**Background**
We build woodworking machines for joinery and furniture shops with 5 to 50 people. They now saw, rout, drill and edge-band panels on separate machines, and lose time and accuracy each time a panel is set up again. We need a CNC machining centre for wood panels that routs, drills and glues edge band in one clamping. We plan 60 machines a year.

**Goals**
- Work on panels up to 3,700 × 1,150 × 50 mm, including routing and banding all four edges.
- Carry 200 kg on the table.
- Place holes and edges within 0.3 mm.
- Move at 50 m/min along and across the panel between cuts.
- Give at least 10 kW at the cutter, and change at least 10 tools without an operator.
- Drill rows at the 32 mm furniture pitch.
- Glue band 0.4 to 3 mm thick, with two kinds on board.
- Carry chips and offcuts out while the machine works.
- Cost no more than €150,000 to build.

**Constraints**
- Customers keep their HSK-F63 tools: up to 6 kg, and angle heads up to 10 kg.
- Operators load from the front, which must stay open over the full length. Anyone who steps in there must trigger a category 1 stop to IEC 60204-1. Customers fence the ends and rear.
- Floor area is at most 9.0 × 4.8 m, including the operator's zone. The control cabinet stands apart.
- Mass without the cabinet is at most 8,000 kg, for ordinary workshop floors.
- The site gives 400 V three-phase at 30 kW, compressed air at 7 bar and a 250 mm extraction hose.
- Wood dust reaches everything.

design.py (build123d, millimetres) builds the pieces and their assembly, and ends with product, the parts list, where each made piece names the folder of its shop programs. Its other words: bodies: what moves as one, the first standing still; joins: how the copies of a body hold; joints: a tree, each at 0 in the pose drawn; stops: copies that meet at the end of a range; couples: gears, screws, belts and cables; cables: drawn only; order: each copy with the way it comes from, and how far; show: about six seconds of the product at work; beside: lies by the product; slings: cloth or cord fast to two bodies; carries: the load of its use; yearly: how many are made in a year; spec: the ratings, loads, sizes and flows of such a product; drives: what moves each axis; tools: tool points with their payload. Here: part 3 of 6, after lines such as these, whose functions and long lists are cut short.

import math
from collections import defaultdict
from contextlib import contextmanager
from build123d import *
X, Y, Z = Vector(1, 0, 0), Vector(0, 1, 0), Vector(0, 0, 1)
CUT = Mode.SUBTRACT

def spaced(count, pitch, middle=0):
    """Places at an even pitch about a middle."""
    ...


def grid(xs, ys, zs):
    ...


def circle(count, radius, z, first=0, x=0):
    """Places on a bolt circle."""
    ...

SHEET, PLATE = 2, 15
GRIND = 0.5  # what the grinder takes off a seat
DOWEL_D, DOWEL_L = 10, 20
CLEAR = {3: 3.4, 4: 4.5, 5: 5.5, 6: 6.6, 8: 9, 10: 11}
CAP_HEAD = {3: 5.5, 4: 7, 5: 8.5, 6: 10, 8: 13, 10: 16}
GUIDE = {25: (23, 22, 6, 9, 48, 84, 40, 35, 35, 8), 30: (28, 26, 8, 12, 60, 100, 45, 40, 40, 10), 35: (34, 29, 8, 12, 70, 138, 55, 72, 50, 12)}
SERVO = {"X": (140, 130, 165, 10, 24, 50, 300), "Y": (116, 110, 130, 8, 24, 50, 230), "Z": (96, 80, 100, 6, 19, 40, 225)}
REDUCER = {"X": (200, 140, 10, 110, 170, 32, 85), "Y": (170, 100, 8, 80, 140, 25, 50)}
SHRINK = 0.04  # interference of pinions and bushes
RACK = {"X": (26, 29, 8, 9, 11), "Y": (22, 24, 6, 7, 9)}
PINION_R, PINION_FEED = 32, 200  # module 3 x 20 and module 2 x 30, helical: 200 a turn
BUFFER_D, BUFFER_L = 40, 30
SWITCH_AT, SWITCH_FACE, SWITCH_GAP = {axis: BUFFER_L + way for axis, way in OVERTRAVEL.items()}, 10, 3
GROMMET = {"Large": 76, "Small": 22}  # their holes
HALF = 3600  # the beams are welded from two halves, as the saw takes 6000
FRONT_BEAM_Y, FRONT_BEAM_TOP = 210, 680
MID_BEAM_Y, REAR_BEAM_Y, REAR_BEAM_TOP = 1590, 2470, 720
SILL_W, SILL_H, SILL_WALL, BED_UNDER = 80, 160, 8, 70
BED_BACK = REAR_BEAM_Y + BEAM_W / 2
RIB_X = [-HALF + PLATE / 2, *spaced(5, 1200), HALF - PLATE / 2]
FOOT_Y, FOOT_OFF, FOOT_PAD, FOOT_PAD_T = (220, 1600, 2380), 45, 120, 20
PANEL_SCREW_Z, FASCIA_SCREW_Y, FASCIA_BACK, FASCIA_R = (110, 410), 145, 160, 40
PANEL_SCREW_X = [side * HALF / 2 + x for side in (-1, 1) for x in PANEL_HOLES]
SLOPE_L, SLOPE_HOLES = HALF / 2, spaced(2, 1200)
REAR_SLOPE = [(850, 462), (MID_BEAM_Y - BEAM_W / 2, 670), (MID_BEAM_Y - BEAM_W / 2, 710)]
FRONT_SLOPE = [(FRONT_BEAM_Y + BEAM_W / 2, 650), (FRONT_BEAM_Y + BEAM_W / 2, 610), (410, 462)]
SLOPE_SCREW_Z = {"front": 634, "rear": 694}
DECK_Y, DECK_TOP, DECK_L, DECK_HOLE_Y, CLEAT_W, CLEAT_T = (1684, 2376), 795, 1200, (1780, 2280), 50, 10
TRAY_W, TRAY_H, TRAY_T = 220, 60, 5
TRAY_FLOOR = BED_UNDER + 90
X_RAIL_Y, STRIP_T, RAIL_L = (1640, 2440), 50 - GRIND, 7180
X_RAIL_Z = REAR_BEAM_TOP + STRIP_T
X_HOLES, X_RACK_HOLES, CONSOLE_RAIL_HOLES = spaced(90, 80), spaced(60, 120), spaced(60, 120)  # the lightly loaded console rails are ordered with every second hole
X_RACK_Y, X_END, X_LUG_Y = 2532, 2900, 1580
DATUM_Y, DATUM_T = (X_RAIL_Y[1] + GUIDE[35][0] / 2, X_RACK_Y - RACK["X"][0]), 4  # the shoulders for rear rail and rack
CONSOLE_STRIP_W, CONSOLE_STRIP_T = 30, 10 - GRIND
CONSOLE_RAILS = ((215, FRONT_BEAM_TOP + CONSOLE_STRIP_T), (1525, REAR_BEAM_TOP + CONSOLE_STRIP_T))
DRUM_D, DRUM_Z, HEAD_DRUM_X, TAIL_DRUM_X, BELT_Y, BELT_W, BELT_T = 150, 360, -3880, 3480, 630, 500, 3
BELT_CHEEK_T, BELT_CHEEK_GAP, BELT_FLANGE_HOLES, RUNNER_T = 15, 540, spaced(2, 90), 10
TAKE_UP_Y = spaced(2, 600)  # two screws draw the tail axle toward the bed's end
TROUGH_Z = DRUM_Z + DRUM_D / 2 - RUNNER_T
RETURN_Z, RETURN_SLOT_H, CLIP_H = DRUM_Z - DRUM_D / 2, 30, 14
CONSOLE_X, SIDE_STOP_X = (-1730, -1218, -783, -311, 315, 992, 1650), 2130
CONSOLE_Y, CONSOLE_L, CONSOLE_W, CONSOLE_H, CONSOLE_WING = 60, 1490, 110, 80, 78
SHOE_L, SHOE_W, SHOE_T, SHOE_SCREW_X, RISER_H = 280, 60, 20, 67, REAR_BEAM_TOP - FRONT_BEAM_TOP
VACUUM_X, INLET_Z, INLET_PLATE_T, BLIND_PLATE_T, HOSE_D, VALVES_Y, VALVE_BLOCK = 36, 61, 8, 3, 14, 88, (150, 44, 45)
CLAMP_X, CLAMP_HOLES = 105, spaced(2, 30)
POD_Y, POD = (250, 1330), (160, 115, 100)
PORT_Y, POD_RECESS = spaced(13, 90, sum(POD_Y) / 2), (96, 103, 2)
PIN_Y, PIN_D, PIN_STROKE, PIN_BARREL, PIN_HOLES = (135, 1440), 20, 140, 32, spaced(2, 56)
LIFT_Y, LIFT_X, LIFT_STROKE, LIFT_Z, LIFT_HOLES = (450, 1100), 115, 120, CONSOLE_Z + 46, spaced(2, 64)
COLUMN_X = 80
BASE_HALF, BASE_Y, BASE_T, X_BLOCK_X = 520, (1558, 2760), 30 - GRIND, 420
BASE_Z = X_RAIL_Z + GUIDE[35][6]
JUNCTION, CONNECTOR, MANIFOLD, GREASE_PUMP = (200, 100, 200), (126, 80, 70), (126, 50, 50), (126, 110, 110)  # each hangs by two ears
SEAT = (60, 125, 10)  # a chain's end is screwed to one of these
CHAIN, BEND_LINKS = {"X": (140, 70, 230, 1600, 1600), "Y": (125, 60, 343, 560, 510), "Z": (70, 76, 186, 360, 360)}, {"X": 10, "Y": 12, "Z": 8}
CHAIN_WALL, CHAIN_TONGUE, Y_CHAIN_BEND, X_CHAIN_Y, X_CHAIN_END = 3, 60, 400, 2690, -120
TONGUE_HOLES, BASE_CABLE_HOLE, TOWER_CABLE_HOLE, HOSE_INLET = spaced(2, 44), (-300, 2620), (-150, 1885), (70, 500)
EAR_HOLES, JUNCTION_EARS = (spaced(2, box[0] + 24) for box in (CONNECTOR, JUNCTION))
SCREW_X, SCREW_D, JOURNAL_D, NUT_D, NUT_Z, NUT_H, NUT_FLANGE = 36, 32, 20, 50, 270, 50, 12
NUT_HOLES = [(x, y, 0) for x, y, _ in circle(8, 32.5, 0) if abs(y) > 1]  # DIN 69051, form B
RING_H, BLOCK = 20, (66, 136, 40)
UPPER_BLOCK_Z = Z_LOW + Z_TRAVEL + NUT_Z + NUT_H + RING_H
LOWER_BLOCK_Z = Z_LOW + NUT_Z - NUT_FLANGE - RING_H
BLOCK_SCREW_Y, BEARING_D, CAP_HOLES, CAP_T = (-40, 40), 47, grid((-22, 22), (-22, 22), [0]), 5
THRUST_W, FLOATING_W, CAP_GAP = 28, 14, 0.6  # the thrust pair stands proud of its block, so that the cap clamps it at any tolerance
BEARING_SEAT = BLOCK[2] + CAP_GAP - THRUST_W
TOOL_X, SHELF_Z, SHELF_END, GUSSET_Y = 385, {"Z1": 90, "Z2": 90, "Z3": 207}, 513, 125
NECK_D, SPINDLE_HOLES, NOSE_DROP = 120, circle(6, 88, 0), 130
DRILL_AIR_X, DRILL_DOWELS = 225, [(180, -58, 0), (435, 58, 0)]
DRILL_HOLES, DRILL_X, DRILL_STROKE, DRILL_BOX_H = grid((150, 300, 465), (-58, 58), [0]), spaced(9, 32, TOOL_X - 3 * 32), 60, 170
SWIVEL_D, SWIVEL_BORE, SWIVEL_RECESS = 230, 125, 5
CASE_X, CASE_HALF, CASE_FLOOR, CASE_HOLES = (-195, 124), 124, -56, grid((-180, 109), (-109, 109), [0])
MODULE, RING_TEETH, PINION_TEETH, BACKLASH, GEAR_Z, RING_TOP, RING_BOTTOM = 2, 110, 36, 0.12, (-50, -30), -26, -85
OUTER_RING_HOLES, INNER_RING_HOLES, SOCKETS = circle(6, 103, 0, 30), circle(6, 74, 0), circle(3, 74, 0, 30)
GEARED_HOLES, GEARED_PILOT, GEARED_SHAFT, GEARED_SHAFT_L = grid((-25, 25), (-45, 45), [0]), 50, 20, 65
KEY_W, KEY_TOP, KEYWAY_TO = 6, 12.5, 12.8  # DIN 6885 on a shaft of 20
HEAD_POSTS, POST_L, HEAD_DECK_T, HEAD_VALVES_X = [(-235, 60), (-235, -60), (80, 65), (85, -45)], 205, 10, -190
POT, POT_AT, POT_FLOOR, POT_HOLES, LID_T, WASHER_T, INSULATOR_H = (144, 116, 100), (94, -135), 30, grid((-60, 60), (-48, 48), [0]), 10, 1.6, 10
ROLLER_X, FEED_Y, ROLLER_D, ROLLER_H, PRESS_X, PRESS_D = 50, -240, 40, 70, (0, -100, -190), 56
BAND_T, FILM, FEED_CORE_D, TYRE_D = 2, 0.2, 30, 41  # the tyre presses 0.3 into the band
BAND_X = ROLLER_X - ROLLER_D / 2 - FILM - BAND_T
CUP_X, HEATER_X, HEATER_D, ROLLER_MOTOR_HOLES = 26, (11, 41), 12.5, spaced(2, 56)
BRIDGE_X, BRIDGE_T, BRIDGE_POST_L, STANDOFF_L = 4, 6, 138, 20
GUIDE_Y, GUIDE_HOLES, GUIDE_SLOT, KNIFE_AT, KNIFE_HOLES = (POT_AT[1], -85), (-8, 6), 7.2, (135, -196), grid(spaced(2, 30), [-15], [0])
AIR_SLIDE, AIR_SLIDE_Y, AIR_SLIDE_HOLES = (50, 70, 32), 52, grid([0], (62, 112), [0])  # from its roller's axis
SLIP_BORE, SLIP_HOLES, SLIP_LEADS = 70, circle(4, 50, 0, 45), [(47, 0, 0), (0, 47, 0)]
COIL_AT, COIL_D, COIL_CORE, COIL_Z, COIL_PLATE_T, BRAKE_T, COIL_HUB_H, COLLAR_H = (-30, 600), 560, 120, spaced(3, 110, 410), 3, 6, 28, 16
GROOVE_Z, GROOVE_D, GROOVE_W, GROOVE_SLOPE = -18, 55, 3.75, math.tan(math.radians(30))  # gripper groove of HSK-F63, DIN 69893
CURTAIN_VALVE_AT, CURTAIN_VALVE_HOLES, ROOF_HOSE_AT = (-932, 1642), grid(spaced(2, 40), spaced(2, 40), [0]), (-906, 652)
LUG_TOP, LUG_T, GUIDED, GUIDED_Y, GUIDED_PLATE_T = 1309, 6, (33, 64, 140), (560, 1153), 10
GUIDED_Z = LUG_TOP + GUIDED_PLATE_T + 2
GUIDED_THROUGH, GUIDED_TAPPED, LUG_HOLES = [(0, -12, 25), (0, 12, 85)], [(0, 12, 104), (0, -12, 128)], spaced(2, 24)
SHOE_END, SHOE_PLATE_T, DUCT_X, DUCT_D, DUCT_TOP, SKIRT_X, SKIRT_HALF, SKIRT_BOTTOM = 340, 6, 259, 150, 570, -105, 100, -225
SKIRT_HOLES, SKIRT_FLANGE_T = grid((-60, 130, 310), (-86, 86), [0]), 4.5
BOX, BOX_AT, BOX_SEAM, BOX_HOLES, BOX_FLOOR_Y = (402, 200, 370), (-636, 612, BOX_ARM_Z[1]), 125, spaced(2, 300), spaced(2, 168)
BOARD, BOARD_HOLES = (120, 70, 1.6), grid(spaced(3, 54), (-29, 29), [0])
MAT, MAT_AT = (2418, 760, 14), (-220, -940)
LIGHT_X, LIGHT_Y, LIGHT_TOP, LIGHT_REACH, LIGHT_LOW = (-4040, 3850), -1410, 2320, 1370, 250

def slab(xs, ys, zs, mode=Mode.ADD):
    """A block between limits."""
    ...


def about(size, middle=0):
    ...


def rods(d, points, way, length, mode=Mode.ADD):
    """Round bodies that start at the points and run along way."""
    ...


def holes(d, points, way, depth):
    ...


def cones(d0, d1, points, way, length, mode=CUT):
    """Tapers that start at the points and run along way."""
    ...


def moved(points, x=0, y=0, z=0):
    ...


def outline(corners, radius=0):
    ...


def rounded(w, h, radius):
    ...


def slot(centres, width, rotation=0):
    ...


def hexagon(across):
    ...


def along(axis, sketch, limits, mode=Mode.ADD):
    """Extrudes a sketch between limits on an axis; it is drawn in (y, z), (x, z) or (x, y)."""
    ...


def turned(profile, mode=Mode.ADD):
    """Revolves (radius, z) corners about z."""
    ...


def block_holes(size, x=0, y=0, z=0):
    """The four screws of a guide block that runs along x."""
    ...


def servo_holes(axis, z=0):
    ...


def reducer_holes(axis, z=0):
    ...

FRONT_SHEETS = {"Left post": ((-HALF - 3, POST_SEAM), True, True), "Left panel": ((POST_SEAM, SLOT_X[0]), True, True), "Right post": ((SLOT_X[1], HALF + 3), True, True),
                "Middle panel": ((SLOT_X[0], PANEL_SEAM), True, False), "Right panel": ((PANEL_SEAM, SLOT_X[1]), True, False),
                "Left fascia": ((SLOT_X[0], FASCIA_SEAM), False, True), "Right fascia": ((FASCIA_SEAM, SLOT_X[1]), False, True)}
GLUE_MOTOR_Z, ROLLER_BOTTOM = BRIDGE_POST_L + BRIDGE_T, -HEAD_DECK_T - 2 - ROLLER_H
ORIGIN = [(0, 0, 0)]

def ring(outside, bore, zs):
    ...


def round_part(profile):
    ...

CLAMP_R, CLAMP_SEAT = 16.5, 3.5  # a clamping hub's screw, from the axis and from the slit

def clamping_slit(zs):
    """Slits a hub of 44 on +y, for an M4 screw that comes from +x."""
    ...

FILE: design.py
def make_foot_nut():
    with BuildPart() as nut:
        along(Z, hexagon(30), (0, 10))
        holes(20, ORIGIN, Z, 10)
    return nut.part


def make_grommet(size):
    r = GROMMET[size] / 2
    return round_part([(r - 3, -6), (r - 1, -6), (r + 0.7, -SHEET), (r, -SHEET), (r, 0), (r + 4, 0), (r + 4, 3), (r - 3, 3)])


def make_buffer():
    return round_part([(0, -12), (4, -12), (4, 0), (BUFFER_D / 2, 0), (BUFFER_D / 2, BUFFER_L - 2), (BUFFER_D / 2 - 2, BUFFER_L), (0, BUFFER_L)])


def make_limit_switch():
    """With its lock nut, by which the gap is set."""
    with BuildPart() as switch:
        rods(12, [(0, 0, SWITCH_FACE)], -Z, 35)
        along(Z, hexagon(17), (0, 4))
    return switch.part


def make_eye_bolt():
    with BuildPart() as bolt:
        turned([(0, -30), (10, -30), (10, 0), (20, 0), (18, 13), (0, 13)])
        with Locations(Pos(0, 0, 36) * Rot(90, 0, 0)):
            Torus(28, 8)
    return bolt.part


def make_push_button(d):
    r = d / 2
    return round_part([(0, -18 - d), (r - 2, -18 - d), (r - 2, -14), (r, -14), (r, 0), (r + 6, 0), (r + 6, 7), (r + 2, 7), (r + 2, 10), (0, 10)])


def make_button_nut(d):
    return ring(d + 6, d, (0, 6))


# ---------------------------------------------------------------- bought: guides, racks, screws, drives

def rail_section(size, gap=0):
    w, h = GUIDE[size][0] / 2 + gap, GUIDE[size][1]
    right = [(w, 0), (w, 0.25 * h + gap), (w - 3, 0.4 * h + gap), (w - 3, 0.6 * h - gap), (w, 0.75 * h - gap), (w, h + gap)]
    return outline(right + [(-y, z) for y, z in right[::-1]])


def make_rail(size, length, places):
    _, height, screw, sunk = GUIDE[size][:4]
    with BuildPart() as rail:
        along(X, rail_section(size), about(length))
        holes(screw + 1, grid(places, [0], [height]), -Z, height)
        holes(CAP_HEAD[screw] + 1, grid(places, [0], [height]), -Z, sunk)
    return rail.part


def make_guide_block(size):
    """Steel body between two end caps with wipers; origin on the rail's base."""
    screw, _, width, length, height, _, _, depth = GUIDE[size][2:]
    with BuildPart() as block:
        slab(about(length - 24), about(width), (6, height))
        slab(about(length), about(width - 2), (6, height - 2))
        along(X, rail_section(size, 0.03), about(length), CUT)
        holes(screw, block_holes(size, z=height), -Z, depth)
    return block.part


def make_rail_clamp():
    """Springs close its jaws on the rail's flanks; air opens them."""
    with BuildPart() as clamp:
        slab(about(36), about(70), (6, GUIDE[25][6]))
        slab(about(36), about(GUIDE[25][0]), (0, GUIDE[25][1] + 1), CUT)
        holes(6, grid([0], CLAMP_HOLES, [GUIDE[25][6]]), -Z, 14)
    return clamp.part


def make_rack(axis, length, places):
    """Drawn up to its pitch line, which is y = 0."""
    width, height, screw, sunk, back = RACK[axis]
    with BuildPart() as rack:
        slab(about(length), (-width, 0), (0, height))
        holes(screw + 1, grid(places, [back - width], [height]), -Z, height)
        holes(CAP_HEAD[screw] + 1, grid(places, [back - width], [height]), -Z, sunk)
    return rack.part


def make_rack_pinion(axis):
    """Drawn at its pitch circle, on the reducer's shaft."""
    shaft, length = REDUCER[axis][5:]
    return ring(PINION_FEED / math.pi, shaft - SHRINK, (1 - length, 1 - length + RACK[axis][1]))


def servo_plugs(axis):
    """Power and encoder socket."""
    square, length = SERVO[axis][0], SERVO[axis][6]
    return [(x, -square / 2 - 28, length - 55) for x in (-17, 17)]


def make_servo(axis):
    """Origin on its flange face, shaft down: stator housing with brake room, encoder cap and two sockets."""
    square, pilot, _, screw, shaft, _, length = SERVO[axis]
    with BuildPart() as case:
        along(Z, rounded(square, square, 6), (0, length - 35))
        with Locations(*moved(circle(4, square * 0.707, 0, 45), z=length / 2 + 12)):
            Box(square * 0.4, square * 0.4, length, mode=CUT)
        rods(square - 20, [(0, 0, length - 35)], Z, 35)
        rods(pilot - 0.04, ORIGIN, -Z, 3)
        rods(26, servo_plugs(axis), Y, 30)
        holes(shaft + 0.1, [(0, 0, -3)], Z, length - 10)
        holes(square / 2 + 1, [(0, 0, 24)], Z, length - 98)
        holes(CLEAR[screw], servo_holes(axis), Z, 12)
    return case.part


def make_servo_rotor(axis):
    square, _, _, _, shaft, out, length = SERVO[axis]
    r, core = shaft / 2, square / 4
    return round_part([(0, -out), (r - 1, -out), (r, 1 - out), (r, 25), (core, 25), (core, length - 75), (r, length - 75), (r, length - 15), (0, length - 15)])


def input_hub(axis):
    return (REDUCER[axis][4] - 46, REDUCER[axis][4] - 6)


def make_reducer(axis):
    """Origin on its foot, output down."""
    length, width, screw, pilot, height, shaft, _ = REDUCER[axis]
    with BuildPart() as housing:
        along(Z, rounded(length, width, 8), (0, PLATE))
        rods(width - 6, ORIGIN, Z, height - 25)
        along(Z, rounded(SERVO[axis][0], SERVO[axis][0], 6), (height - 25, height))
        rods(pilot, ORIGIN, -Z, 5)
        holes(shaft + 0.1, [(0, 0, -5)], Z, 30)
        holes(width - 30, [(0, 0, 24)], Z, height - 90)
        holes(44.1, [(0, 0, height)], -Z, 70)
        holes(SERVO[axis][1], [(0, 0, height)], -Z, 4)
        holes(SERVO[axis][3], servo_holes(axis, height), -Z, 22)
        for x, y, _ in reducer_holes(axis):
            along(Z, Pos(x, y) * slot(3, CLEAR[screw], rotation=90), (0, PLATE), CUT)  # the slots set the mesh
        holes(10, [(0, CLAMP_R, sum(input_hub(axis)) / 2)], X, width)  # the key's way to the clamping hub
    return housing.part


def make_reducer_input(axis):
    """Clamping hub and sun shaft."""
    height, bore = REDUCER[axis][4], SERVO[axis][4] / 2
    with BuildPart() as hub:
        turned([(0, 35), (8, 35), (8, height - 64), (22, height - 64), (22, height - 6), (bore, height - 6), (bore, height - 53), (0, height - 53)])
        clamping_slit(input_hub(axis))
    return hub.part


def make_reducer_output(axis):
    """Planet carrier and output shaft."""
    _, width, _, _, height, shaft, out = REDUCER[axis]
    r, carrier = shaft / 2, width / 2 - 16
    return round_part([(0, -out), (r - 1, -out), (r, 1 - out), (r, 25), (carrier, 25), (carrier, height - 67), (8.5, height - 67), (8.5, 34), (0, 34)])


LOWER_BEARING_Z, UPPER_BEARING_Z, COUPLING_Z = LOWER_BLOCK_Z - BEARING_SEAT, UPPER_BLOCK_Z + BEARING_SEAT, UPPER_BLOCK_Z + BLOCK[2] + 20
LOCK_NUT_Z = UPPER_BEARING_Z + THRUST_W


def make_ball_screw():
    r, j, low, high = SCREW_D / 2, JOURNAL_D / 2, LOWER_BEARING_Z, UPPER_BEARING_Z
    return round_part([(0, low - 18), (j - 1, low - 18), (j, low - 17), (j, low), (13.5, low), (13.5, low + 3), (r, low + 3), (r, high - 3), (13.5, high - 3), (13.5, high),
                       (j, high), (j, LOCK_NUT_Z + 17), (8.5, LOCK_NUT_Z + 17), (8.5, COUPLING_Z + 25), (0, COUPLING_Z + 25)])


def make_ball_nut():
    """DIN 69051 flange with flats."""
    with BuildPart() as nut:
        rods(80, ORIGIN, -Z, NUT_FLANGE)
        slab(about(62), about(80), (-NUT_FLANGE, 0), Mode.INTERSECT)
        rods(NUT_D - 0.02, ORIGIN, Z, NUT_H)
        holes(SCREW_D + 0.06, [(0, 0, NUT_H)], -Z, NUT_H + NUT_FLANGE)
        holes(CLEAR[8], NUT_HOLES, -Z, NUT_FLANGE)
    return nut.part


def make_inner_ring(width):
    return ring(28.6, JOURNAL_D, (0, width))


def make_outer_ring(width):
    return ring(BEARING_D, 28.8, (0, width))


SPACER_H = BLOCK[2] - BEARING_SEAT - FLOATING_W - 0.3  # leaves the lower bearing 0.3 to float as the screw warms


def make_bearing_spacer():
    return ring(BEARING_D - 0.1, 38, (0, SPACER_H))


def make_lock_nut():
    return round_part([(JOURNAL_D / 2, 0), (13.5, 0), (13.5, 1), (16, 1), (16, 9.5), (JOURNAL_D / 2, 9.5)])


def make_stop_ring():
    return ring(46, SCREW_D + 2, (0, RING_H))


COUPLING_HUBS = ((0, 20), (42, 62))


def make_coupling():
    bellows = [(r, 20 + 2.2 * k) for k, r in enumerate((22, 17) * 5 + (22,))]
    with BuildPart() as coupling:
        turned([(8.5, 0), (22, 0), *bellows, (22, 62), (SERVO["Z"][4] / 2, 62), (SERVO["Z"][4] / 2, 42), (15, 42), (15, 20), (8.5, 20)])
        for hub in COUPLING_HUBS:
            clamping_slit(hub)
    return coupling.part


def make_geared_servo():
    """Origin on its foot, output down."""
    with BuildPart() as case:
        along(Z, rounded(70, 110, 6), (0, 10))
        rods(68, ORIGIN, Z, 80)
        along(Z, rounded(70, 70, 12), (80, 200))
        rods(26, [(0, 0, 200)], Z, 22)
        rods(GEARED_PILOT - 0.04, ORIGIN, -Z, 5)
        holes(GEARED_SHAFT + 0.1, [(0, 0, -5)], Z, 66)
        holes(CLEAR[6], GEARED_HOLES, Z, 10)
    return case.part


def make_geared_output():
    with BuildPart() as shaft:
        rods(GEARED_SHAFT - 0.02, [(0, 0, 60)], -Z, 60 + GEARED_SHAFT_L)
        slab((8, KEY_TOP), about(KEY_W - 0.02), (2 - GEARED_SHAFT_L, -27))
        holes(6, [(0, 0, -GEARED_SHAFT_L)], Z, 16)
    return shaft.part


def make_swivel_outer_ring():
    with BuildPart() as outer:
        turned([(90.05, -25), (SWIVEL_D / 2, -25), (SWIVEL_D / 2, 0), (90.05, 0), (90.05, -9), (94.05, -13), (90.05, -17)])
        holes(CLEAR[6], OUTER_RING_HOLES, -Z, 25)
        holes(11, moved(OUTER_RING_HOLES, z=-25), Z, 7)
    return outer.part


def make_swivel_inner_ring():
    with BuildPart() as inner:
        turned([(SWIVEL_BORE / 2, RING_TOP), (90, RING_TOP), (90, -17), (94, -13), (90, -9), (90, -1), (SWIVEL_BORE / 2, -1)])
        holes(6, moved(INNER_RING_HOLES, z=RING_TOP), Z, 19)
    return inner.part


def make_cable_chain(axis):
    (width, height, r, lower, upper), count = CHAIN[axis], BEND_LINKS[axis]
    pitch, outside = math.pi * r / count, r + height / 2

    def bend(radius):
        return [(-radius * math.sin(math.pi * k / count), -radius * math.cos(math.pi * k / count)) for k in range(count + 1)]

    def loop(half, past):
        with BuildSketch() as face:
            with BuildLine():
                links = [bend(r + half), bend(r - half)]
                Polyline((lower + past, -r - half), *links[0], (upper + past, r + half), (upper + past, r - half), *links[1][::-1], (lower + past, half - r), close=True)
            make_face()
        return face.sketch

    with BuildPart() as chain:
        along(Y, loop(height / 2, 0), about(width))
        along(Y, loop(height / 2 - CHAIN_WALL, 1), about(width - 2 * CHAIN_WALL), CUT)
        seams = bend(outside) + [(k * pitch, z) for run, z in ((lower, -outside), (upper, outside)) for k in range(1, round(run / pitch))]
        holes(CHAIN_WALL, [(x, -width / 2, z) for x, z in seams], Y, width)
        for x, z in ((lower, -r - height / 2), (upper, r - height / 2)):
            slab((x, x + CHAIN_TONGUE), about(min(width, SEAT[1])), (z, z + CHAIN_WALL))
            holes(CLEAR[6], grid([x + CHAIN_TONGUE / 2], TONGUE_HOLES, [z]), Z, CHAIN_WALL)
    return chain.part


# ---------------------------------------------------------------- bought: working units

def cartridge_flange():
    turned([(50, PLATE), (100, PLATE), (100, PLATE + 22), (50, PLATE + 22)])
    holes(CLEAR[8], moved(SPINDLE_HOLES, z=PLATE), Z, 22)


def make_spindle():
    """Origin on the shelf's underside: neck with labyrinth, cooling jacket, release cylinder and sockets."""
    with BuildPart() as case:
        turned([(31.6, 12 - NOSE_DROP), (52, 12 - NOSE_DROP), (NECK_D / 2 - 0.02, 20 - NOSE_DROP), (NECK_D / 2 - 0.02, PLATE), (75, PLATE), (75, 330), (55, 330), (55, 410),
                (0, 410), (0, 321), (31.6, 321), (31.6, 281), (41, 281), (41, 59), (31.6, 59)])
        cartridge_flange()
        rods(30, grid([0], (-25, 25), [410]), Z, 20)
    return case.part


def make_spindle_shaft():
    """HSK-F63 socket to DIN 69893."""
    return round_part([(19, -NOSE_DROP), (31.5, -NOSE_DROP), (31.5, 60), (40, 60), (40, 280), (31.5, 280), (31.5, 320), (0, 320), (0, 26 - NOSE_DROP), (17.7, 26 - NOSE_DROP)])


def make_tool():
    """HSK-F63 to DIN 69893, origin on its gauge face; collet chuck and a cutter of 20."""
    root, rim = about(GROOVE_W, GROOVE_Z), about(GROOVE_W + (63 - GROOVE_D) * GROOVE_SLOPE, GROOVE_Z)
    with BuildPart() as tool:
        turned([(0, -130), (10, -130), (10, -75), (20, -75), (25, -70), (25, -48), (21, -48), (21, -26), (31.5, -26), (31.5, rim[0]), (GROOVE_D / 2, root[0]), (GROOVE_D / 2, root[1]),
                (31.5, rim[1]), (31.5, 0), (19, 0), (17.75, 25), (13, 25), (13, 2), (0, 2)])
        holes(12, grid((-9, 9), [0], [-130]), Z, 45)
    return tool.part


CROSS_DRILLS = [(200, 48), (400, 48)]


def make_drill_block():
    """Origin on the shelf's underside at the saddle's face: gear case, quill cylinders and motor."""
    with BuildPart() as case:
        along(Z, Pos(300, 0) * rounded(380, 150, 10), (-DRILL_BOX_H, 0))
        rods(NECK_D, [(TOOL_X, 0, 0)], Z, 210)
        rods(26, [(TOOL_X, 0, 210)], Z, 20)
        holes(28.1, grid(DRILL_X, [0], [-DRILL_BOX_H]) + [(x, y, -DRILL_BOX_H) for x, y in CROSS_DRILLS], Z, 148)
        slab((DRILL_X[0] - 17, DRILL_X[-1] + 17), about(34), (-22, -7), CUT)
        holes(20.1, [(TOOL_X, 0, -8)], Z, 205)
        holes(61, [(TOOL_X, 0, 29)], Z, 142)
        holes(8, DRILL_HOLES, -Z, 20)
        holes(DOWEL_D, DRILL_DOWELS, -Z, DOWEL_L / 2 + 2)
    return case.part


def make_drill_rotor():
    return round_part([(0, -8), (10, -8), (10, 30), (30, 30), (30, 170), (10, 170), (10, 195), (0, 195)])


def make_drill_sleeve():
    """Its gear meshes with both neighbours; air drives the splined spindle out of it."""
    return round_part([(9.05, -190), (14, -190), (14, -21.9), (15.9, -21.9), (15.9, -8), (0, -8), (0, -39), (9.05, -39)])


def make_drill_spindle():
    """With a dowel drill of 8 on a shank of 10."""
    return round_part([(0, -255), (4, -251), (4, -215), (5, -215), (5, -205), (9, -205), (9, -40), (0, -40)])


def make_cross_drill_quill():
    """An angle head with a drill at each end."""
    with BuildPart() as quill:
        rods(28, [(0, 0, -30)], -Z, 190)
        slab(about(64), about(30), (-250, -220))
        rods(8, [(-80, 0, -235)], X, 160)
    return quill.part


def make_slip_ring():
    with BuildPart() as case:
        turned([(45.05, 2), (NECK_D / 2 - 0.02, 2), (NECK_D / 2 - 0.02, PLATE), (70, PLATE), (70, 200), (45.05, 200)])
        cartridge_flange()
    return case.part


def make_slip_ring_rotor():
    with BuildPart() as rotor:
        turned([(SLIP_BORE / 2, RING_BOTTOM), (57, RING_BOTTOM), (57, RING_BOTTOM + 14), (45, RING_BOTTOM + 14), (45, 200), (SLIP_BORE / 2, 200)])
        holes(5, moved(SLIP_HOLES, z=RING_BOTTOM), Z, 14)
    return rotor.part


def make_roller_motor():
    with BuildPart() as case:
        along(Z, rounded(42, 70, 6), (0, 8))
        rods(42, ORIGIN, Z, 95)
        holes(16.1, ORIGIN, Z, 31)
        holes(CLEAR[5], grid([0], ROLLER_MOTOR_HOLES, [0]), Z, 8)
    return case.part


def make_roller_motor_shaft():
    return round_part([(0, -16), (4, -16), (4, -2), (8, -2), (8, 30), (0, 30)])


def make_insulating_standoff():
    with BuildPart() as standoff:
        turned([(0, -14), (4, -14), (4, 0), (8, 0), (8, STANDOFF_L), (0, STANDOFF_L)])
        holes(8, [(0, 0, STANDOFF_L)], -Z, 15)
    return standoff.part


AIR_SLIDE_RODS = grid((-14, 14), [0], [AIR_SLIDE[2] / 2])


def make_air_slide():
    """Origin on its roller's axis at the deck's top; it draws the roller along +y."""
    width, length, height = AIR_SLIDE
    with BuildPart() as case:
        slab(about(width), (AIR_SLIDE_Y, AIR_SLIDE_Y + length), (0, height))
        holes(16.06, moved(AIR_SLIDE_RODS, y=AIR_SLIDE_Y), Y, length)
        holes(CLEAR[6], AIR_SLIDE_HOLES, Z, height)
    return case.part


def make_air_slide_yoke():
    """Two piston rods, and a yoke whose boss takes the roller's stud."""
    with BuildPart() as yoke:
        slab(about(AIR_SLIDE[0] - 2), about(24), (1, AIR_SLIDE[2] - 2))
        rods(16, AIR_SLIDE_RODS, Y, AIR_SLIDE_Y + AIR_SLIDE[1])
        rods(26, [(0, 0, 4)], -Z, HEAD_DECK_T + 4)
        holes(10, [(0, 0, -HEAD_DECK_T)], Z, 14)
    return yoke.part


def make_roller_stud():
    low = -2 - ROLLER_H
    return round_part([(0, low + 2), (14, low + 2), (14, low + 8), (10, low + 8), (10, -8), (14, -8), (14, 0), (5, 0), (5, HEAD_DECK_T), (0, HEAD_DECK_T)])


def make_press_roller():
    low, r = -2 - ROLLER_H, PRESS_D / 2
    return round_part([(14.1, low), (r, low), (r, -2), (14.1, -2), (14.1, -8.05), (10.03, -8.05), (10.03, low + 8.05), (14.1, low + 8.05)])


KNIFE_STROKE, ANVIL_X = 10, BAND_X - 1 - KNIFE_AT[0]  # the anvil lies back for band of 3


def make_knife_cylinder():
    """The band runs through its frame, whose far wall is the anvil, with a lead-in."""
    with BuildPart() as case:
        slab(about(50), about(70), (-ROLLER_H, 0))
        slab((ANVIL_X - 22, -25), about(22), (-ROLLER_H - 10, 0))
        along(Z, outline([(ANVIL_X - 3, -11), (-45, -11), (-45, 11), (ANVIL_X, 11), (ANVIL_X, -4)]), (-ROLLER_H - 3, -5), CUT)
        holes(14.1, [(-45, 0, -38)], X, 60)
        holes(5, KNIFE_HOLES, -Z, 14)
    return case.part


def make_knife():
    edge = ANVIL_X + KNIFE_STROKE
    with BuildPart() as knife:
        rods(14, [(14, 0, -38)], -X, 72)
        along(Z, outline([(edge, 0), (edge + 8, 3), (-64, 3), (-64, 8), (-56, 8), (-56, -8), (-64, -8), (-64, 0)]), (-ROLLER_H - 2.5, -5.5))
    return knife.part


def make_heater():
    return round_part([(0, -69), (HEATER_D / 2 - 0.02, -69), (HEATER_D / 2 - 0.02, 0), (8, 0), (8, 8), (0, 8)])


def make_band_coil():
    return ring(COIL_D - 30, COIL_CORE, (0, 23))


def make_brake_ring():
    """The coil's weight presses the plate on it: 2 N m when full, so that the band stays taut when the feed stops."""
    return ring(140, 100, (0, BRAKE_T))


def make_shaft_collar():
    with BuildPart() as collar:
        turned([(12.5, 0), (20, 0), (20, COLLAR_H), (12.5, COLLAR_H)])
        holes(8, [(20, 0, COLLAR_H / 2)], -X, 12)
    return collar.part


def make_insulator():
    return ring(16, CLEAR[6], (0, INSULATOR_H))


def make_washer():
    return ring(12, 6.4, (0, WASHER_T))


def make_roller_bush():
    return ring(18 + SHRINK, 16, (0, 20))

def make_feed_tyre():
    return ring(TYRE_D, FEED_CORE_D + 0.06, (ROLLER_BOTTOM, ROLLER_BOTTOM + ROLLER_H))


CUP_R, CUP_H = 48, 116


def make_granulate_container():
    """Its insulating neck has a dosing gate, so that the granulate stays cold, and its cap the air inlet. With the pot it holds glue for 150 m of band."""
    return round_part([(9, -LID_T), (12, -LID_T), (12, 0), (22, 0), (22, 12), (CUP_R, 24), (CUP_R, CUP_H - 2), (CUP_R - 2, CUP_H), (0, CUP_H), (0, CUP_H - 4), (CUP_R - 3, CUP_H - 4),
                       (CUP_R - 3, 27), (9, 14)])


def make_valve_block():
    """Origin in the middle of the face by which it hangs."""
    length, width, height = VALVE_BLOCK
    with BuildPart() as block:
        slab(about(length), about(width), (-height, 0))
        holes(6, grid((-SHOE_SCREW_X, SHOE_SCREW_X), [0], [0]), -Z, 14)
    return block.part


def make_hose_fitting():
    return round_part([(4, -INLET_PLATE_T), (6, -INLET_PLATE_T), (6, 0), (9, 0), (9, 18), (4, 18)])


GUIDED_RODS = grid([GUIDED[0] / 2], (-23, 0, 23), [0])


def make_guided_cylinder():
    """Origin at the lower edge of the face by which it hangs."""
    depth, width, length = GUIDED
    with BuildPart() as case:
        slab((0, depth), about(width), (0, length))
        holes(10.06, GUIDED_RODS, Z, length - 3)
        holes(CLEAR[6], GUIDED_THROUGH, X, depth)
        holes(6, GUIDED_TAPPED, X, 12)
    return case.part


def make_guided_plate():
    top = LUG_TOP + GUIDED_PLATE_T - GUIDED_Z
    with BuildPart() as plate:
        slab((4, GUIDED[0] - 4), about(GUIDED[1] - 4), (top - GUIDED_PLATE_T, top))
        rods(10, moved(GUIDED_RODS, z=top), Z, GUIDED[2] - 3)
        holes(6, grid([GUIDED[0] / 2], LUG_HOLES, [top]), -Z, GUIDED_PLATE_T)
    return plate.part


def make_curtain_valve():
    with BuildPart() as block:
        along(Z, rounded(54, 54, 3), (0, 30))
        holes(6, CURTAIN_VALVE_HOLES, Z, 12)
    return block.part


def make_suction_skirt():
    length, height = SHOE_END - SKIRT_X, CASE_FLOOR - SHOE_PLATE_T - SKIRT_BOTTOM
    middle = Pos(SKIRT_X + length / 2, 0)
    with BuildPart() as skirt:
        along(Z, middle * rounded(length, 2 * SKIRT_HALF, 20), (-height, 0))
        along(Z, middle * rounded(length - 6, 2 * SKIRT_HALF - 6, 17), (-height, -SKIRT_FLANGE_T), CUT)
        along(Z, middle * rounded(length - 6, DUCT_D + 4, 10), (-height, 0), CUT)
        holes(174, ORIGIN, -Z, SKIRT_FLANGE_T)
        holes(CLEAR[6], SKIRT_HOLES, -Z, SKIRT_FLANGE_T)
    return skirt.part


# ---------------------------------------------------------------- bought: table and chip belt

def make_pod():
    """Its sprung lips grip the console's edges while it is set. A magnet opens the valve under it, and the vacuum in the sealed recess holds it down with 790 N."""
    length, width, height = POD
    with BuildPart() as pod:
        along(Z, rounded(CONSOLE_W + 24, width, 8), (-14, 20))
        slab(about(CONSOLE_W), about(width), (-14, 0), CUT)
        along(Z, rounded(*POD_RECESS[:2], 4), (0, POD_RECESS[2]), CUT)
        along(Z, rounded(104, 84, 20), (20, height - 18))
        along(Z, rounded(length, width, 16), (height - 18, height))
        along(Z, rounded(length - 16, width - 16, 10), (height - 1.5, height), CUT)
        holes(8, [(VACUUM_X, 0, 0)], Z, height)  # with a touch valve, which the panel opens
    return pod.part


def make_vacuum_valve(lifted):
    with BuildPart() as valve:
        rods(12, ORIGIN, -Z, 10)
        holes(7, ORIGIN, -Z, 10 if lifted else 4)
    return valve.part


def make_wear_strip():
    """Clips on a rib's slot, and carries the belt's return run."""
    with BuildPart() as strip:
        along(Y, Pos(0, -(RETURN_SLOT_H / 2 - BELT_T + CLIP_H) / 2) * rounded(PLATE + 10, RETURN_SLOT_H / 2 - BELT_T + CLIP_H, 4), about(BELT_W - 4))
        slab(about(PLATE), about(BELT_W), (BELT_T - RETURN_SLOT_H / 2, -RETURN_SLOT_H), CUT)
    return strip.part


def make_stop_cylinder():
    with BuildPart() as case:
        along(Z, rounded(40, 72, 8), (0, 6))
        rods(PIN_BARREL, ORIGIN, -Z, 180)
        holes(25, [(0, 0, -174)], Z, PIN_STROKE + 12)
        holes(PIN_D + 0.1, [(0, 0, 6)], -Z, 30)
        holes(CLEAR[6], grid([0], PIN_HOLES, [0]), Z, 6)
    return case.part


def make_stop_pin():
    return round_part([(0, -174), (12.45, -174), (12.45, -162), (PIN_D / 2, -162), (PIN_D / 2, 5), (PIN_D / 2 - 1, 6), (0, 6)])


def make_lift_cylinder():
    """Origin on its top; a lug reaches to the console's flank on -x."""
    flank = CONSOLE_W / 2 - LIFT_X
    with BuildPart() as case:
        along(Z, rounded(40, 40, 5), (-180, 0))
        slab((flank, -18), about(30), (-26, 0))
        slab((flank, flank + 8), about(84), (-26, 0))
        holes(32, [(0, 0, -165)], Z, LIFT_STROKE + 15)
        holes(16.1, ORIGIN, -Z, 31)
        holes(CLEAR[6], grid([flank], LIFT_HOLES, [-12]), X, 8)
    return case.part


def make_lift_rod():
    return round_part([(0, -165), (15.95, -165), (15.95, -150), (8, -150), (8, 4), (3, 4), (3, -14), (0, -14)])


def make_chip_belt():
    span = TAIL_DRUM_X - HEAD_DRUM_X
    with BuildPart() as belt:
        with BuildSketch(Plane.XZ):
            SlotCenterToCenter(span, DRUM_D + 2 * BELT_T)
            SlotCenterToCenter(span, DRUM_D, mode=CUT)
        extrude(amount=BELT_W / 2, both=True)
    return belt.part


DRUM_HALF, CHEEK_OUT = BELT_W / 2 + 10, BELT_CHEEK_GAP / 2 + BELT_CHEEK_T


def make_head_drum():
    r, front, back = DRUM_D / 2, -CHEEK_OUT - 34, CHEEK_OUT + 125
    return round_part([(0, front), (10, front), (10, -DRUM_HALF), (r, -DRUM_HALF), (r, DRUM_HALF), (12.5, DRUM_HALF), (12.5, back), (0, back)])


def make_tail_drum():
    return ring(DRUM_D, 25.1, about(2 * DRUM_HALF))


def make_tail_axle():
    half = TAKE_UP_Y[1] + 15
    with BuildPart() as axle:
        rods(25, [(0, -half, 0)], Y, 2 * half)
        for side in (-1, 1):
            for zs in ((8, 13), (-13, -8)):
                slab(about(26), (side * (DRUM_HALF + 4), side * half), zs, CUT)
        holes(10, grid([12.5], TAKE_UP_Y, [0]), -X, 25)
    return axle.part


def oval_flange():
    along(Z, slot(BELT_FLANGE_HOLES[1] - BELT_FLANGE_HOLES[0], 23, rotation=90), (0, 11))
    rods(60, ORIGIN, Z, 26)
    holes(12, grid([0], BELT_FLANGE_HOLES, [0]), Z, 11)


def make_flange_bearing():
    with BuildPart() as housing:
        oval_flange()
        holes(34.1, ORIGIN, Z, 34)
    return housing.part


def make_flange_bearing_insert():
    return ring(34, 20, (2, 33))


def make_belt_gearmotor():
    """Origin on its flange; the motor stands along +y."""
    with BuildPart() as case:
        oval_flange()
        slab((-105, 55), about(70), (26, 130))
        rods(60, [(-63, 35, 85)], Y, 42)
        rods(118, [(-63, 75, 85)], Y, 190)
        rods(128, [(-63, 265, 85)], Y, 78)
        cones(128, 104, [(-63, 343, 85)], Y, 12, Mode.ADD)
        holes(40.1, ORIGIN, Z, 130)
    return case.part


def make_belt_gearmotor_hub():
    return ring(40, 25, (4, 128))


# ---------------------------------------------------------------- bought: electrics and what lies on the floor

LID_HOLES = grid(spaced(2, BOX[0] - 24), [-BOX[1] / 2], (BOX_SEAM + 12, BOX[2] - 12))
BOX_BOARD_HOLES = [(x, BOX[1] / 2 - 12, 250 + y) for x, y, _ in BOARD_HOLES]
VALVE_HOLES, BOX_GLAND = grid(spaced(2, 320), [0], [0]), (120, 290)


def make_terminal_box():
    """Origin in the middle of its floor; cables come in through a grommet in its back."""
    w, d, h = BOX
    with BuildPart() as box:
        slab(about(w), about(d), (0, h))
        slab(about(w - 4), about(d - 4), (2, h - 2), CUT)
        slab(about(w - 50), (-d / 2, 0), (BOX_SEAM + 10, h - 12), CUT)
        rods(14, LID_HOLES, Y, 14)
        rods(8, BOX_BOARD_HOLES, Y, 11)
        rods(14, moved(VALVE_HOLES, z=h), -Z, 14)
        holes(5, LID_HOLES, Y, 12)
        holes(3, BOX_BOARD_HOLES, Y, 9)
        holes(5, moved(VALVE_HOLES, z=h), -Z, 12)
        holes(CLEAR[6], grid(BOX_HOLES, BOX_FLOOR_Y, [0]), Z, 2)
        holes(GROMMET["Large"], [(BOX_GLAND[0], d / 2, BOX_GLAND[1])], -Y, 2)
    return box.part


def make_terminal_box_lid():
    w, d, h = BOX
    with BuildPart() as lid:
        along(Y, Pos(0, (BOX_SEAM + h) / 2) * rounded(w, h - BOX_SEAM, 6), (-d / 2 - 4, -d / 2))
        holes(CLEAR[5], LID_HOLES, -Y, 4)
    return lid.part


def make_valve_terminal():
    """Twelve valves and a pressure regulator on one manifold."""
    with BuildPart() as block:
        slab(about(340), about(90), (0, 10))
        slab(about(300), about(90), (10, 40))
        with Locations(*grid(spaced(12, 16, 52), [0], [70])):
            Box(14, 80, 60)
        rods(12, grid(spaced(12, 16, 52), [-20], [100]), Z, 18)
        slab((-145, -48), about(70), (40, 105))
        cones(62, 24, [(-85, 0, 105)], Z, 75, Mode.ADD)
        holes(CLEAR[5], VALVE_HOLES, Z, 10)
    return block.part


def eared_box(size):
    with BuildPart() as box:
        along(Z, rounded(size[0] + 46, 40, 8), (0, 6))
        along(Z, rounded(size[0], size[1], 8), (0, size[2]))
        holes(CLEAR[6], grid(spaced(2, size[0] + 24), [0], [0]), Z, 6)
    return box.part


def make_junction_box():
    return eared_box(JUNCTION)


def make_fluid_manifold():
    return eared_box(MANIFOLD)


def make_grease_pump():
    with BuildPart() as pump:
        add(eared_box(GREASE_PUMP))
        rods(100, [(0, 0, GREASE_PUMP[2])], Z, 130)
    return pump.part


def make_supply_connector():
    return eared_box(CONNECTOR)


def make_media_inlet():
    return eared_box(CONNECTOR)


def make_earth_lug():
    with BuildPart() as lug:
        along(Z, Pos(8, 0) * slot(16, 12), (0, 1.5))
        rods(8, [(14, 0, 4.5)], X, 14)
        holes(6.4, ORIGIN, Z, 1.5)
    return lug.part


def make_safety_mat():
    length, width, height = MAT
    with BuildPart() as mat:
        slab(about(length), about(width), (0, height))
    return mat.part


def make_mat_ramp():
    with BuildPart() as ramp:
        along(X, outline([(0, 0), (0, MAT[2]), (-8, MAT[2]), (-55, 2), (-55, 0)]), about(MAT[0]))
    return ramp.part


def make_light_post():
    """Sender or receiver: the upright senses who steps in, the low arm who stays; origin on the floor under the upright."""
    with BuildPart() as post:
        slab(about(100), about(100), (0, 10))
        slab(about(50), about(50), (0, LIGHT_TOP))
        slab(about(50), (0, LIGHT_REACH), about(50, LIGHT_LOW))
        slab(about(50), (LIGHT_REACH - 50, LIGHT_REACH), (0, LIGHT_LOW))
    return post.part


def make_pedal_hood():
    with BuildPart() as hood:
        along(X, outline([(-130, 0), (130, 0), (130, 60), (20, 140), (-130, 140)], 12), about(165))
        along(X, outline([(-131, 8), (60, 8), (60, 90), (15, 130), (-131, 130)]), about(149), CUT)
    return hood.part


def make_pedal_treadle():
    with BuildPart() as treadle:
        along(X, outline([(-110, 8), (55, 8), (55, 70), (-110, 35)]), about(90))
    return treadle.part


def make_pendant():
    with BuildPart() as case:
        along(Z, rounded(200, 95, 25), (0, 60))
        holes(22, [(-60, 0, 60)], -Z, 20)
        rods(50, [(45, 0, 60)], Z, 12)
    return case.part


def make_stop_button():
    return round_part([(0, -20), (11, -20), (11, 14), (20, 14), (20, 22), (14, 30), (0, 30)])


COOLER = (490, 680, 690)


def make_cooler():
    w, d, h = COOLER
    with BuildPart() as case:
        along(Y, Pos(0, (h + 40) / 2) * rounded(w, h - 40, 15), (0, d))
        rods(60, grid(spaced(2, w - 90), (60, d - 60), [0]), Z, 42)
    return case.part


def make_cooler_front():
    w, _, h = COOLER
    with BuildPart() as front:
        along(Y, Pos(0, (h + 40) / 2) * rounded(w, h - 40, 15), (-25, 0))
        slab((-110, 120), (-25, -17), (h - 190, h - 80), CUT)
        with Locations(*grid([-20], [-25], spaced(9, 36, 270))):
            Box(340, 16, 14, mode=CUT)
        rods(50, [(190, -25, 400)], -Y, 16)
    return front.part


def make_cooler_pump():
    with BuildPart() as pump:
        slab(about(150), about(110), (0, 25))
        rods(60, ORIGIN, Z, 70)
        rods(120, [(0, -70, 105)], Y, 140)
    return pump.part


# ---------------------------------------------------------------- how it goes together

PLACES, BODIES, JOINS, JOINTS, COUPLES, DRIVES, STOPS, SLINGS, BESIDE = defaultdict(list), defaultdict(list), [], [], [], [], [], [], []
BENCHES = [[]]  # the steps of the machine, and of each group that is being built aside
HERE, COLUMN = Location(), Pos(COLUMN_X, 0, 0)
TURN, FLIP = Rot(0, 0, 180), Rot(0, 180, 0)
# Screws on all that travels or turns, set screws and the rollers' studs go in with thread locker.


def point(frame, p):
    return [round(v, 3) for v in (frame * Pos(*p)).position]


def heading(frame, way):
    return [round(v, 4) for v in (frame * Pos(way)).position - frame.position]


def aimed(p, way, x=None):
    """A place whose z points along way."""
    return Location(Plane(p, x_dir=x, z_dir=way))


def fit(piece, body, *places, frame=HERE, way=Z, travel=300, beside_last=False, **how):
    """Puts copies of a piece in one step, coming from way; beside_last adds them to the step before. Gives their names."""
    names = [f"{piece}-{len(PLACES[piece]) + k + 1}" for k in range(len(places))]
    PLACES[piece] += [frame * p for p in places]
    BODIES[body] += names
    if beside_last:
        BENCHES[-1][-1]["put"] += names
    else:
        BENCHES[-1].append({"put": list(names), **(how or {"from": heading(frame, way), "travel": travel})})
    return names


def one(piece, body, place=HERE, **how):
    return fit(piece, body, place, **how)[0]


def join(kind, pieces, others):
    pieces, others = ([v] if isinstance(v, str) else v for v in (pieces, others))
    JOINS.extend([a, b, kind] for a in pieces for b in others)


def weld(piece, body, place, to, **how):
    name = one(piece, body, place, **how)
    join("weld", name, to)
    return name


def screws(d, length, body, points, out, frame=HERE, kind="Cap", deep=0, **how):
    """Screws whose heads bear at the points and look toward out; deep: how far they lie down an access hole."""
    return fit(f"{kind} screw M{d}x{length}", body, *[aimed(p, out) for p in points], frame=frame, way=out, travel=length + deep + 2, **how)


def dowels(d, length, body, points, way, frame, holders):
    """Pins with their middles at the points, each pressed into its holder from way."""
    for pin, holder in zip(fit(f"Dowel pin {d}x{length}", body, *[Pos(x, y, z - length / 2) for x, y, z in points], frame=frame, way=way, travel=length + 10), holders):
        join("press", pin, holder)


def clamp_screws(body, hubs, frame, deep):
    screws(4, 12, body, [(CLAMP_SEAT, CLAMP_R, sum(zs) / 2) for zs in hubs], X, frame, deep=deep)


@contextmanager
def aside(name, way, travel, frame=HERE, first=()):
    """What is fitted inside is built on a bench and put in as one; first: its moves out of its place, before it leaves along way."""
    BENCHES.append([])
    yield
    steps = BENCHES.pop()
    how = {"path": [heading(frame, move) for move in (*first, way * travel)]} if first else {"from": heading(frame, way), "travel": travel}
    BENCHES[-1] += [{"group": name, "steps": steps}, {"put": ["@" + name], **how}]


def joint(name, kind, on, frame, at, axis, travel=None, **more):
    """The joint and the body that it moves have one name."""
    JOINTS.append({"name": name, "type": kind, "on": on, "moves": name, "at": point(frame, at), "axis": heading(frame, axis), **({"range": list(travel)} if travel else {}), **more})


def drive(name, by, rated, peak, speed, **more):
    DRIVES.append({"joint": name, "by": by, "rated": rated, "peak": peak, "speed": speed, **more})


def couple(follows, leader, ratio, between, **more):
    COUPLES.append({"follows": follows, "drive": leader, "ratio": ratio, "between": between, **more})


def stops(name, travel, low, high):
    STOPS.extend([{"joint": name, "at": travel[0], "between": low}, {"joint": name, "at": travel[1], "between": high}])


def rail(piece, size, length, body, frame, places, screw_length):
    name = one(piece, body, frame=frame, travel=100)
    _, height, screw, sunk = GUIDE[size][:4]
    screws(screw, screw_length, body, grid(places, [0], [height - sunk]), Z, frame)
    return name


def rack(axis, body, frame, places, screw_length):
    name = one(f"{axis} rack", body, frame=frame, travel=100)
    width, height, screw, sunk, back = RACK[axis]
    screws(screw, screw_length, body, grid(places, [back - width], [height - sunk]), Z, frame)
    return name


def rack_drive(name, axis, frame, plug_turn, toothed, sense, rated):
    """Braked servo, 10:1 reducer and pinion on the body of that joint; frame is the reducer's foot."""
    rotor, pinion, top = f"{name} rotor", f"{name} pinion", frame * Pos(0, 0, REDUCER[axis][4]) * Rot(0, 0, plug_turn)
    with aside(f"{name} drive", Z, 150):
        one(f"{axis} reducer", name, frame=frame)
        sun, out = (one(f"{axis} reducer {part}", body, frame=frame, beside_last=True) for part, body in (("input", rotor), ("output", pinion)))
        wheel = one(f"{axis} pinion", pinion, frame=frame, way=-Z, travel=60)
        case = one(f"{axis} servo", name, frame=top, travel=80)
        shaft = one(f"{axis} servo rotor", rotor, frame=top, beside_last=True)
        screws(SERVO[axis][3], 30, name, servo_holes(axis, 12), Z, top)
        clamp_screws(rotor, [input_hub(axis)], frame, 80)
    screws(REDUCER[axis][2], {"X": 35, "Y": 30}[axis], name, reducer_holes(axis, PLATE), Z, frame)
    join("press", wheel, out)  # shrunk on over a key, which is left out
    join("clamp", sun, shaft)
    for body in (pinion, rotor):
        joint(body, "hinge", name, frame, (0, 0, 0), Z)
    couple(pinion, name, sense * 360 / PINION_FEED, [wheel, toothed], unit=True)
    couple(rotor, pinion, 10, [sun, out], unit=True)
    drive(name, [case, shaft], rated, 1.5 * rated, 1000, brake=True)  # the amplifier limits the peak
    return top


def end_stop(axis, body, frame, bracket):
    """A buffer on the frame's origin, looking along its z, and a limit switch in the bracket under it."""
    one("Limit switch", body, Pos(SWITCH_AT[axis], 0, 0), frame=bracket, travel=60)
    return one("Buffer", body, frame=frame, travel=20)


def grommet(size, body, place, sheet):
    join("snap", one(f"{size} grommet", body, frame=place, travel=20), sheet)


def valve_block(body, frame, through):
    """Hangs on two screws under a plate so thick."""
    one("Valve block", body, frame=frame, way=-Z, travel=8)
    screws(6, through + 10, body, grid((-SHOE_SCREW_X, SHOE_SCREW_X), [0], [through]), Z, frame)


def chain(axis, frame, fixed, moving):
    width, height, r, lower, upper = CHAIN[axis]
    SLINGS.append([one(f"{axis} chain", fixed, frame=frame, in_place="threaded"), fixed, moving])
    for body, x, z in ((fixed, lower, -r - height / 2), (moving, upper, r - height / 2)):
        screws(6, 12, body, grid([x + CHAIN_TONGUE / 2], TONGUE_HOLES, [z + CHAIN_WALL]), Z, frame)


def eared(piece, body, frame, screw_length=16):
    one(piece, body, frame=frame, travel=40)
    screws(6, screw_length, body, grid(JUNCTION_EARS if piece == "Junction box" else EAR_HOLES, [0], [6]), Z, frame)


# Bed: a cage of ribs, sills and guide beams, MAG welded
HALVES = (-HALF / 2, HALF / 2)
ribs = fit("End rib", "bed", Pos(RIB_X[0], 0, 0), Pos(RIB_X[-1], 0, 0))
ribs[1:1] = fit("Bed rib", "bed", *[Pos(x, 0, 0) for x in RIB_X[1:-1]], beside_last=True)
beams, sills = defaultdict(list), []
for x, under in zip(HALVES, (ribs[:4], ribs[3:])):
    for piece, y, z in (("Front beam", FRONT_BEAM_Y, FRONT_BEAM_TOP), ("Middle beam", MID_BEAM_Y, REAR_BEAM_TOP), ("Rear beam", REAR_BEAM_Y, REAR_BEAM_TOP)):
        beams[piece].append(weld(piece, "bed", Pos(x, y, z), under + beams[piece], travel=500))
    weld("Sill", "bed", Pos(x, SHEET + SILL_W / 2, BED_UNDER), under, way=-Y, travel=120)
    sills.append(weld("Sill", "bed", Pos(x, BED_BACK - SILL_W / 2, BED_UNDER), under, way=Y, travel=120))
    weld("Panel rail", "bed", Pos(x, SHEET, PANEL_SCREW_Z[1]), under, way=-Y, travel=50)
    weld("Rail strip", "bed", Pos(x, X_RAIL_Y[0], REAR_BEAM_TOP), beams["Middle beam"][-1])
    strip = weld("Rack strip", "bed", Pos(x, X_RAIL_Y[1], REAR_BEAM_TOP), beams["Rear beam"][-1])
    weld("Datum bar", "bed", Pos(x, sum(DATUM_Y) / 2, X_RAIL_Z + GRIND), strip)
    for (y, z), piece in zip(CONSOLE_RAILS, ("Front beam", "Middle beam")):
        weld("Console strip", "bed", Pos(x, y, z - CONSOLE_STRIP_T), beams[piece][-1])
trays = [weld("Chain tray", "bed", Pos(x, BED_BACK, TRAY_FLOOR), sill, way=Y) for x, sill in zip(HALVES, sills)]
X_SEAT_X = COLUMN_X + X_CHAIN_END
weld("Chain seat", "bed", Pos(X_SEAT_X, X_CHAIN_Y, TRAY_FLOOR), trays[0], travel=100)
weld("Connector plate", "bed", Pos(-HALF - 6, BED_BACK + TRAY_W / 2 + 3, TRAY_FLOOR - TRAY_T), trays[0], way=-X, travel=50)
FEET = [Pos(x, y, 0) * (TURN if x > 0 else HERE) for x in RIB_X for y in FOOT_Y]
for k, pad in enumerate(fit("Foot pad", "bed", *[f * Pos(0, 0, BED_UNDER) for f in FEET], way=-Z, travel=40)):
    join("weld", pad, ribs[k // len(FOOT_Y)])
for rib, x in zip(ribs, RIB_X):
    inner = max(-HALF + CLEAT_W - 24, min(HALF - CLEAT_W + 24, x))
    weld("Deck cleat", "bed", Pos(inner, sum(DECK_Y) / 2, DECK_TOP - SHEET - CLEAT_T), rib, travel=50)
for side, beam in zip((-1, 1), beams["Middle beam"]):
    weld("Belt runner", "bed", Pos(0, BELT_Y + side * 150, TROUGH_Z), ribs[1:-1], travel=400)
    weld("Head cheek", "bed", Pos(HEAD_DRUM_X, BELT_Y + side * (BELT_CHEEK_GAP + BELT_CHEEK_T) / 2, DRUM_Z), ribs[0], way=-X, travel=50)
    weld("Tail cheek", "bed", Pos(TAIL_DRUM_X, BELT_Y + side * (BELT_CHEEK_GAP + PLATE) / 2, DRUM_Z), ribs[-1], travel=600)
X_LUGS = [Pos(side * (X_END + BASE_HALF + BUFFER_L), X_LUG_Y, REAR_BEAM_TOP) * turn for side, turn in ((-1, TURN), (1, HERE))]
X_SWITCHES = [lug * Pos(0, 0, BASE_Z - REAR_BEAM_TOP - SWITCH_GAP - SWITCH_FACE) * TURN for lug in X_LUGS]
for lug, bracket, beam in zip(X_LUGS, X_SWITCHES, beams["Middle beam"]):
    weld("Switch bracket", "bed", bracket, weld("Stop lug", "bed", lug, beam))
fit("Foot nut", "bed", *[f * Pos(FOOT_OFF, 0, BED_UNDER - FOOT_PAD_T - 10) for f in FEET], way=-Z, travel=30)
fit("Levelling foot", "bed", *[f * Pos(FOOT_OFF, 0, 0) for f in FEET], way=-Z, travel=80)

# Guides and rack
for y in X_RAIL_Y:
    rail("X rail", 35, RAIL_L, "bed", Pos(0, y, X_RAIL_Z), X_HOLES, 35)
x_rack = rack("X", "bed", Pos(0, X_RACK_Y, X_RAIL_Z), X_RACK_HOLES, 35)
console_rails = [rail("Console rail", 25, RAIL_L, "bed", Pos(0, y, z), CONSOLE_RAIL_HOLES, 20) for y, z in CONSOLE_RAILS]
x_buffers = [end_stop("X", "bed", lug * aimed((0, 0, BASE_Z + BASE_T / 2 - REAR_BEAM_TOP), -X, Z), bracket) for lug, bracket in zip(X_LUGS, X_SWITCHES)]

# Tail of the chip belt
TAIL, HEAD = Pos(TAIL_DRUM_X, BELT_Y, DRUM_Z), Pos(HEAD_DRUM_X, BELT_Y, DRUM_Z)
one("Tail axle", "bed", TAIL, path=[[-70, 0, 0], [0, 0, 600]])
tail_drum = one("Tail drum", "tail drum", TAIL * Rot(-90, 0, 0), beside_last=True)
screws(10, 130, "bed", grid([HALF - TAIL_DRUM_X], TAKE_UP_Y, [0]), X, TAIL)
for strip, rib in zip(fit("Wear strip", "bed", *[Pos(x, BELT_Y, RETURN_Z - BELT_T) for x in RIB_X[1:-1]], path=[[0, 0, CLIP_H + 1], [60, 0, 0]]), ribs[1:-1]):
    join("clamp", strip, rib)

# Covers of the bed
SLOPE_X = spaced(4, SLOPE_L)
for piece, line, out, key in (("Rear slope", REAR_SLOPE, -Y, "rear"), ("Front slope", FRONT_SLOPE, Y, "front")):
    fit(piece, "bed", *[Pos(x, 0, 0) for x in SLOPE_X], travel=400)
    screws(6, 12, "bed", grid([x + h for x in SLOPE_X for h in SLOPE_HOLES], [line[1][0] + out.Y * SHEET], [SLOPE_SCREW_Z[key]]), out, kind="Button")
fit("Deck", "bed", *[Pos(x, sum(DECK_Y) / 2, DECK_TOP) for x in spaced(6, DECK_L)], travel=100)
screws(6, 10, "bed", grid([x + h for x in spaced(6, DECK_L) for h in spaced(2, DECK_L - CLEAT_W + 24)], DECK_HOLE_Y, [DECK_TOP]), Z, kind="Button")
for piece, (xs, low, top) in FRONT_SHEETS.items():
    sheet = one(piece, "bed", Pos(sum(xs) / 2, 0, 0), way=-Y, travel=200)
    if not low:
        grommet("Small", "bed", Pos(math.copysign(SIDE_STOP_X, sum(xs)), VALVES_Y, FRONT_BEAM_TOP + SHEET), sheet)
    places = [x for x in PANEL_SCREW_X if xs[0] < x < xs[1]]
    if low:
        screws(6, 12, "bed", grid(places, [0], PANEL_SCREW_Z), -Y, kind="Button")
    if top:
        screws(6, 12, "bed", grid(places, [FASCIA_SCREW_Y], [FRONT_BEAM_TOP + SHEET]), Z, kind="Button")

# Consoles and side stops: their blocks run on from the rails' ends, so the end covers come last
TABLE = [(-SIDE_STOP_X, "bed"), *[(x, f"console {k + 1}") for k, x in enumerate(CONSOLE_X)], (SIDE_STOP_X, "bed")]
BUTTON_PIECES = (("Push button", "Button nut"), ("Small push button", "Small button nut"))
shoes, clamps = [], []
for x, body in TABLE:
    fit("Console block", body, *[Pos(x, y, z) for y, z in CONSOLE_RAILS], way=X, travel=HALF + 100 - x)
    clamps.append(fit("Rail clamp", body, *[Pos(x + CLAMP_X, y, z) for y, z in CONSOLE_RAILS], travel=50))
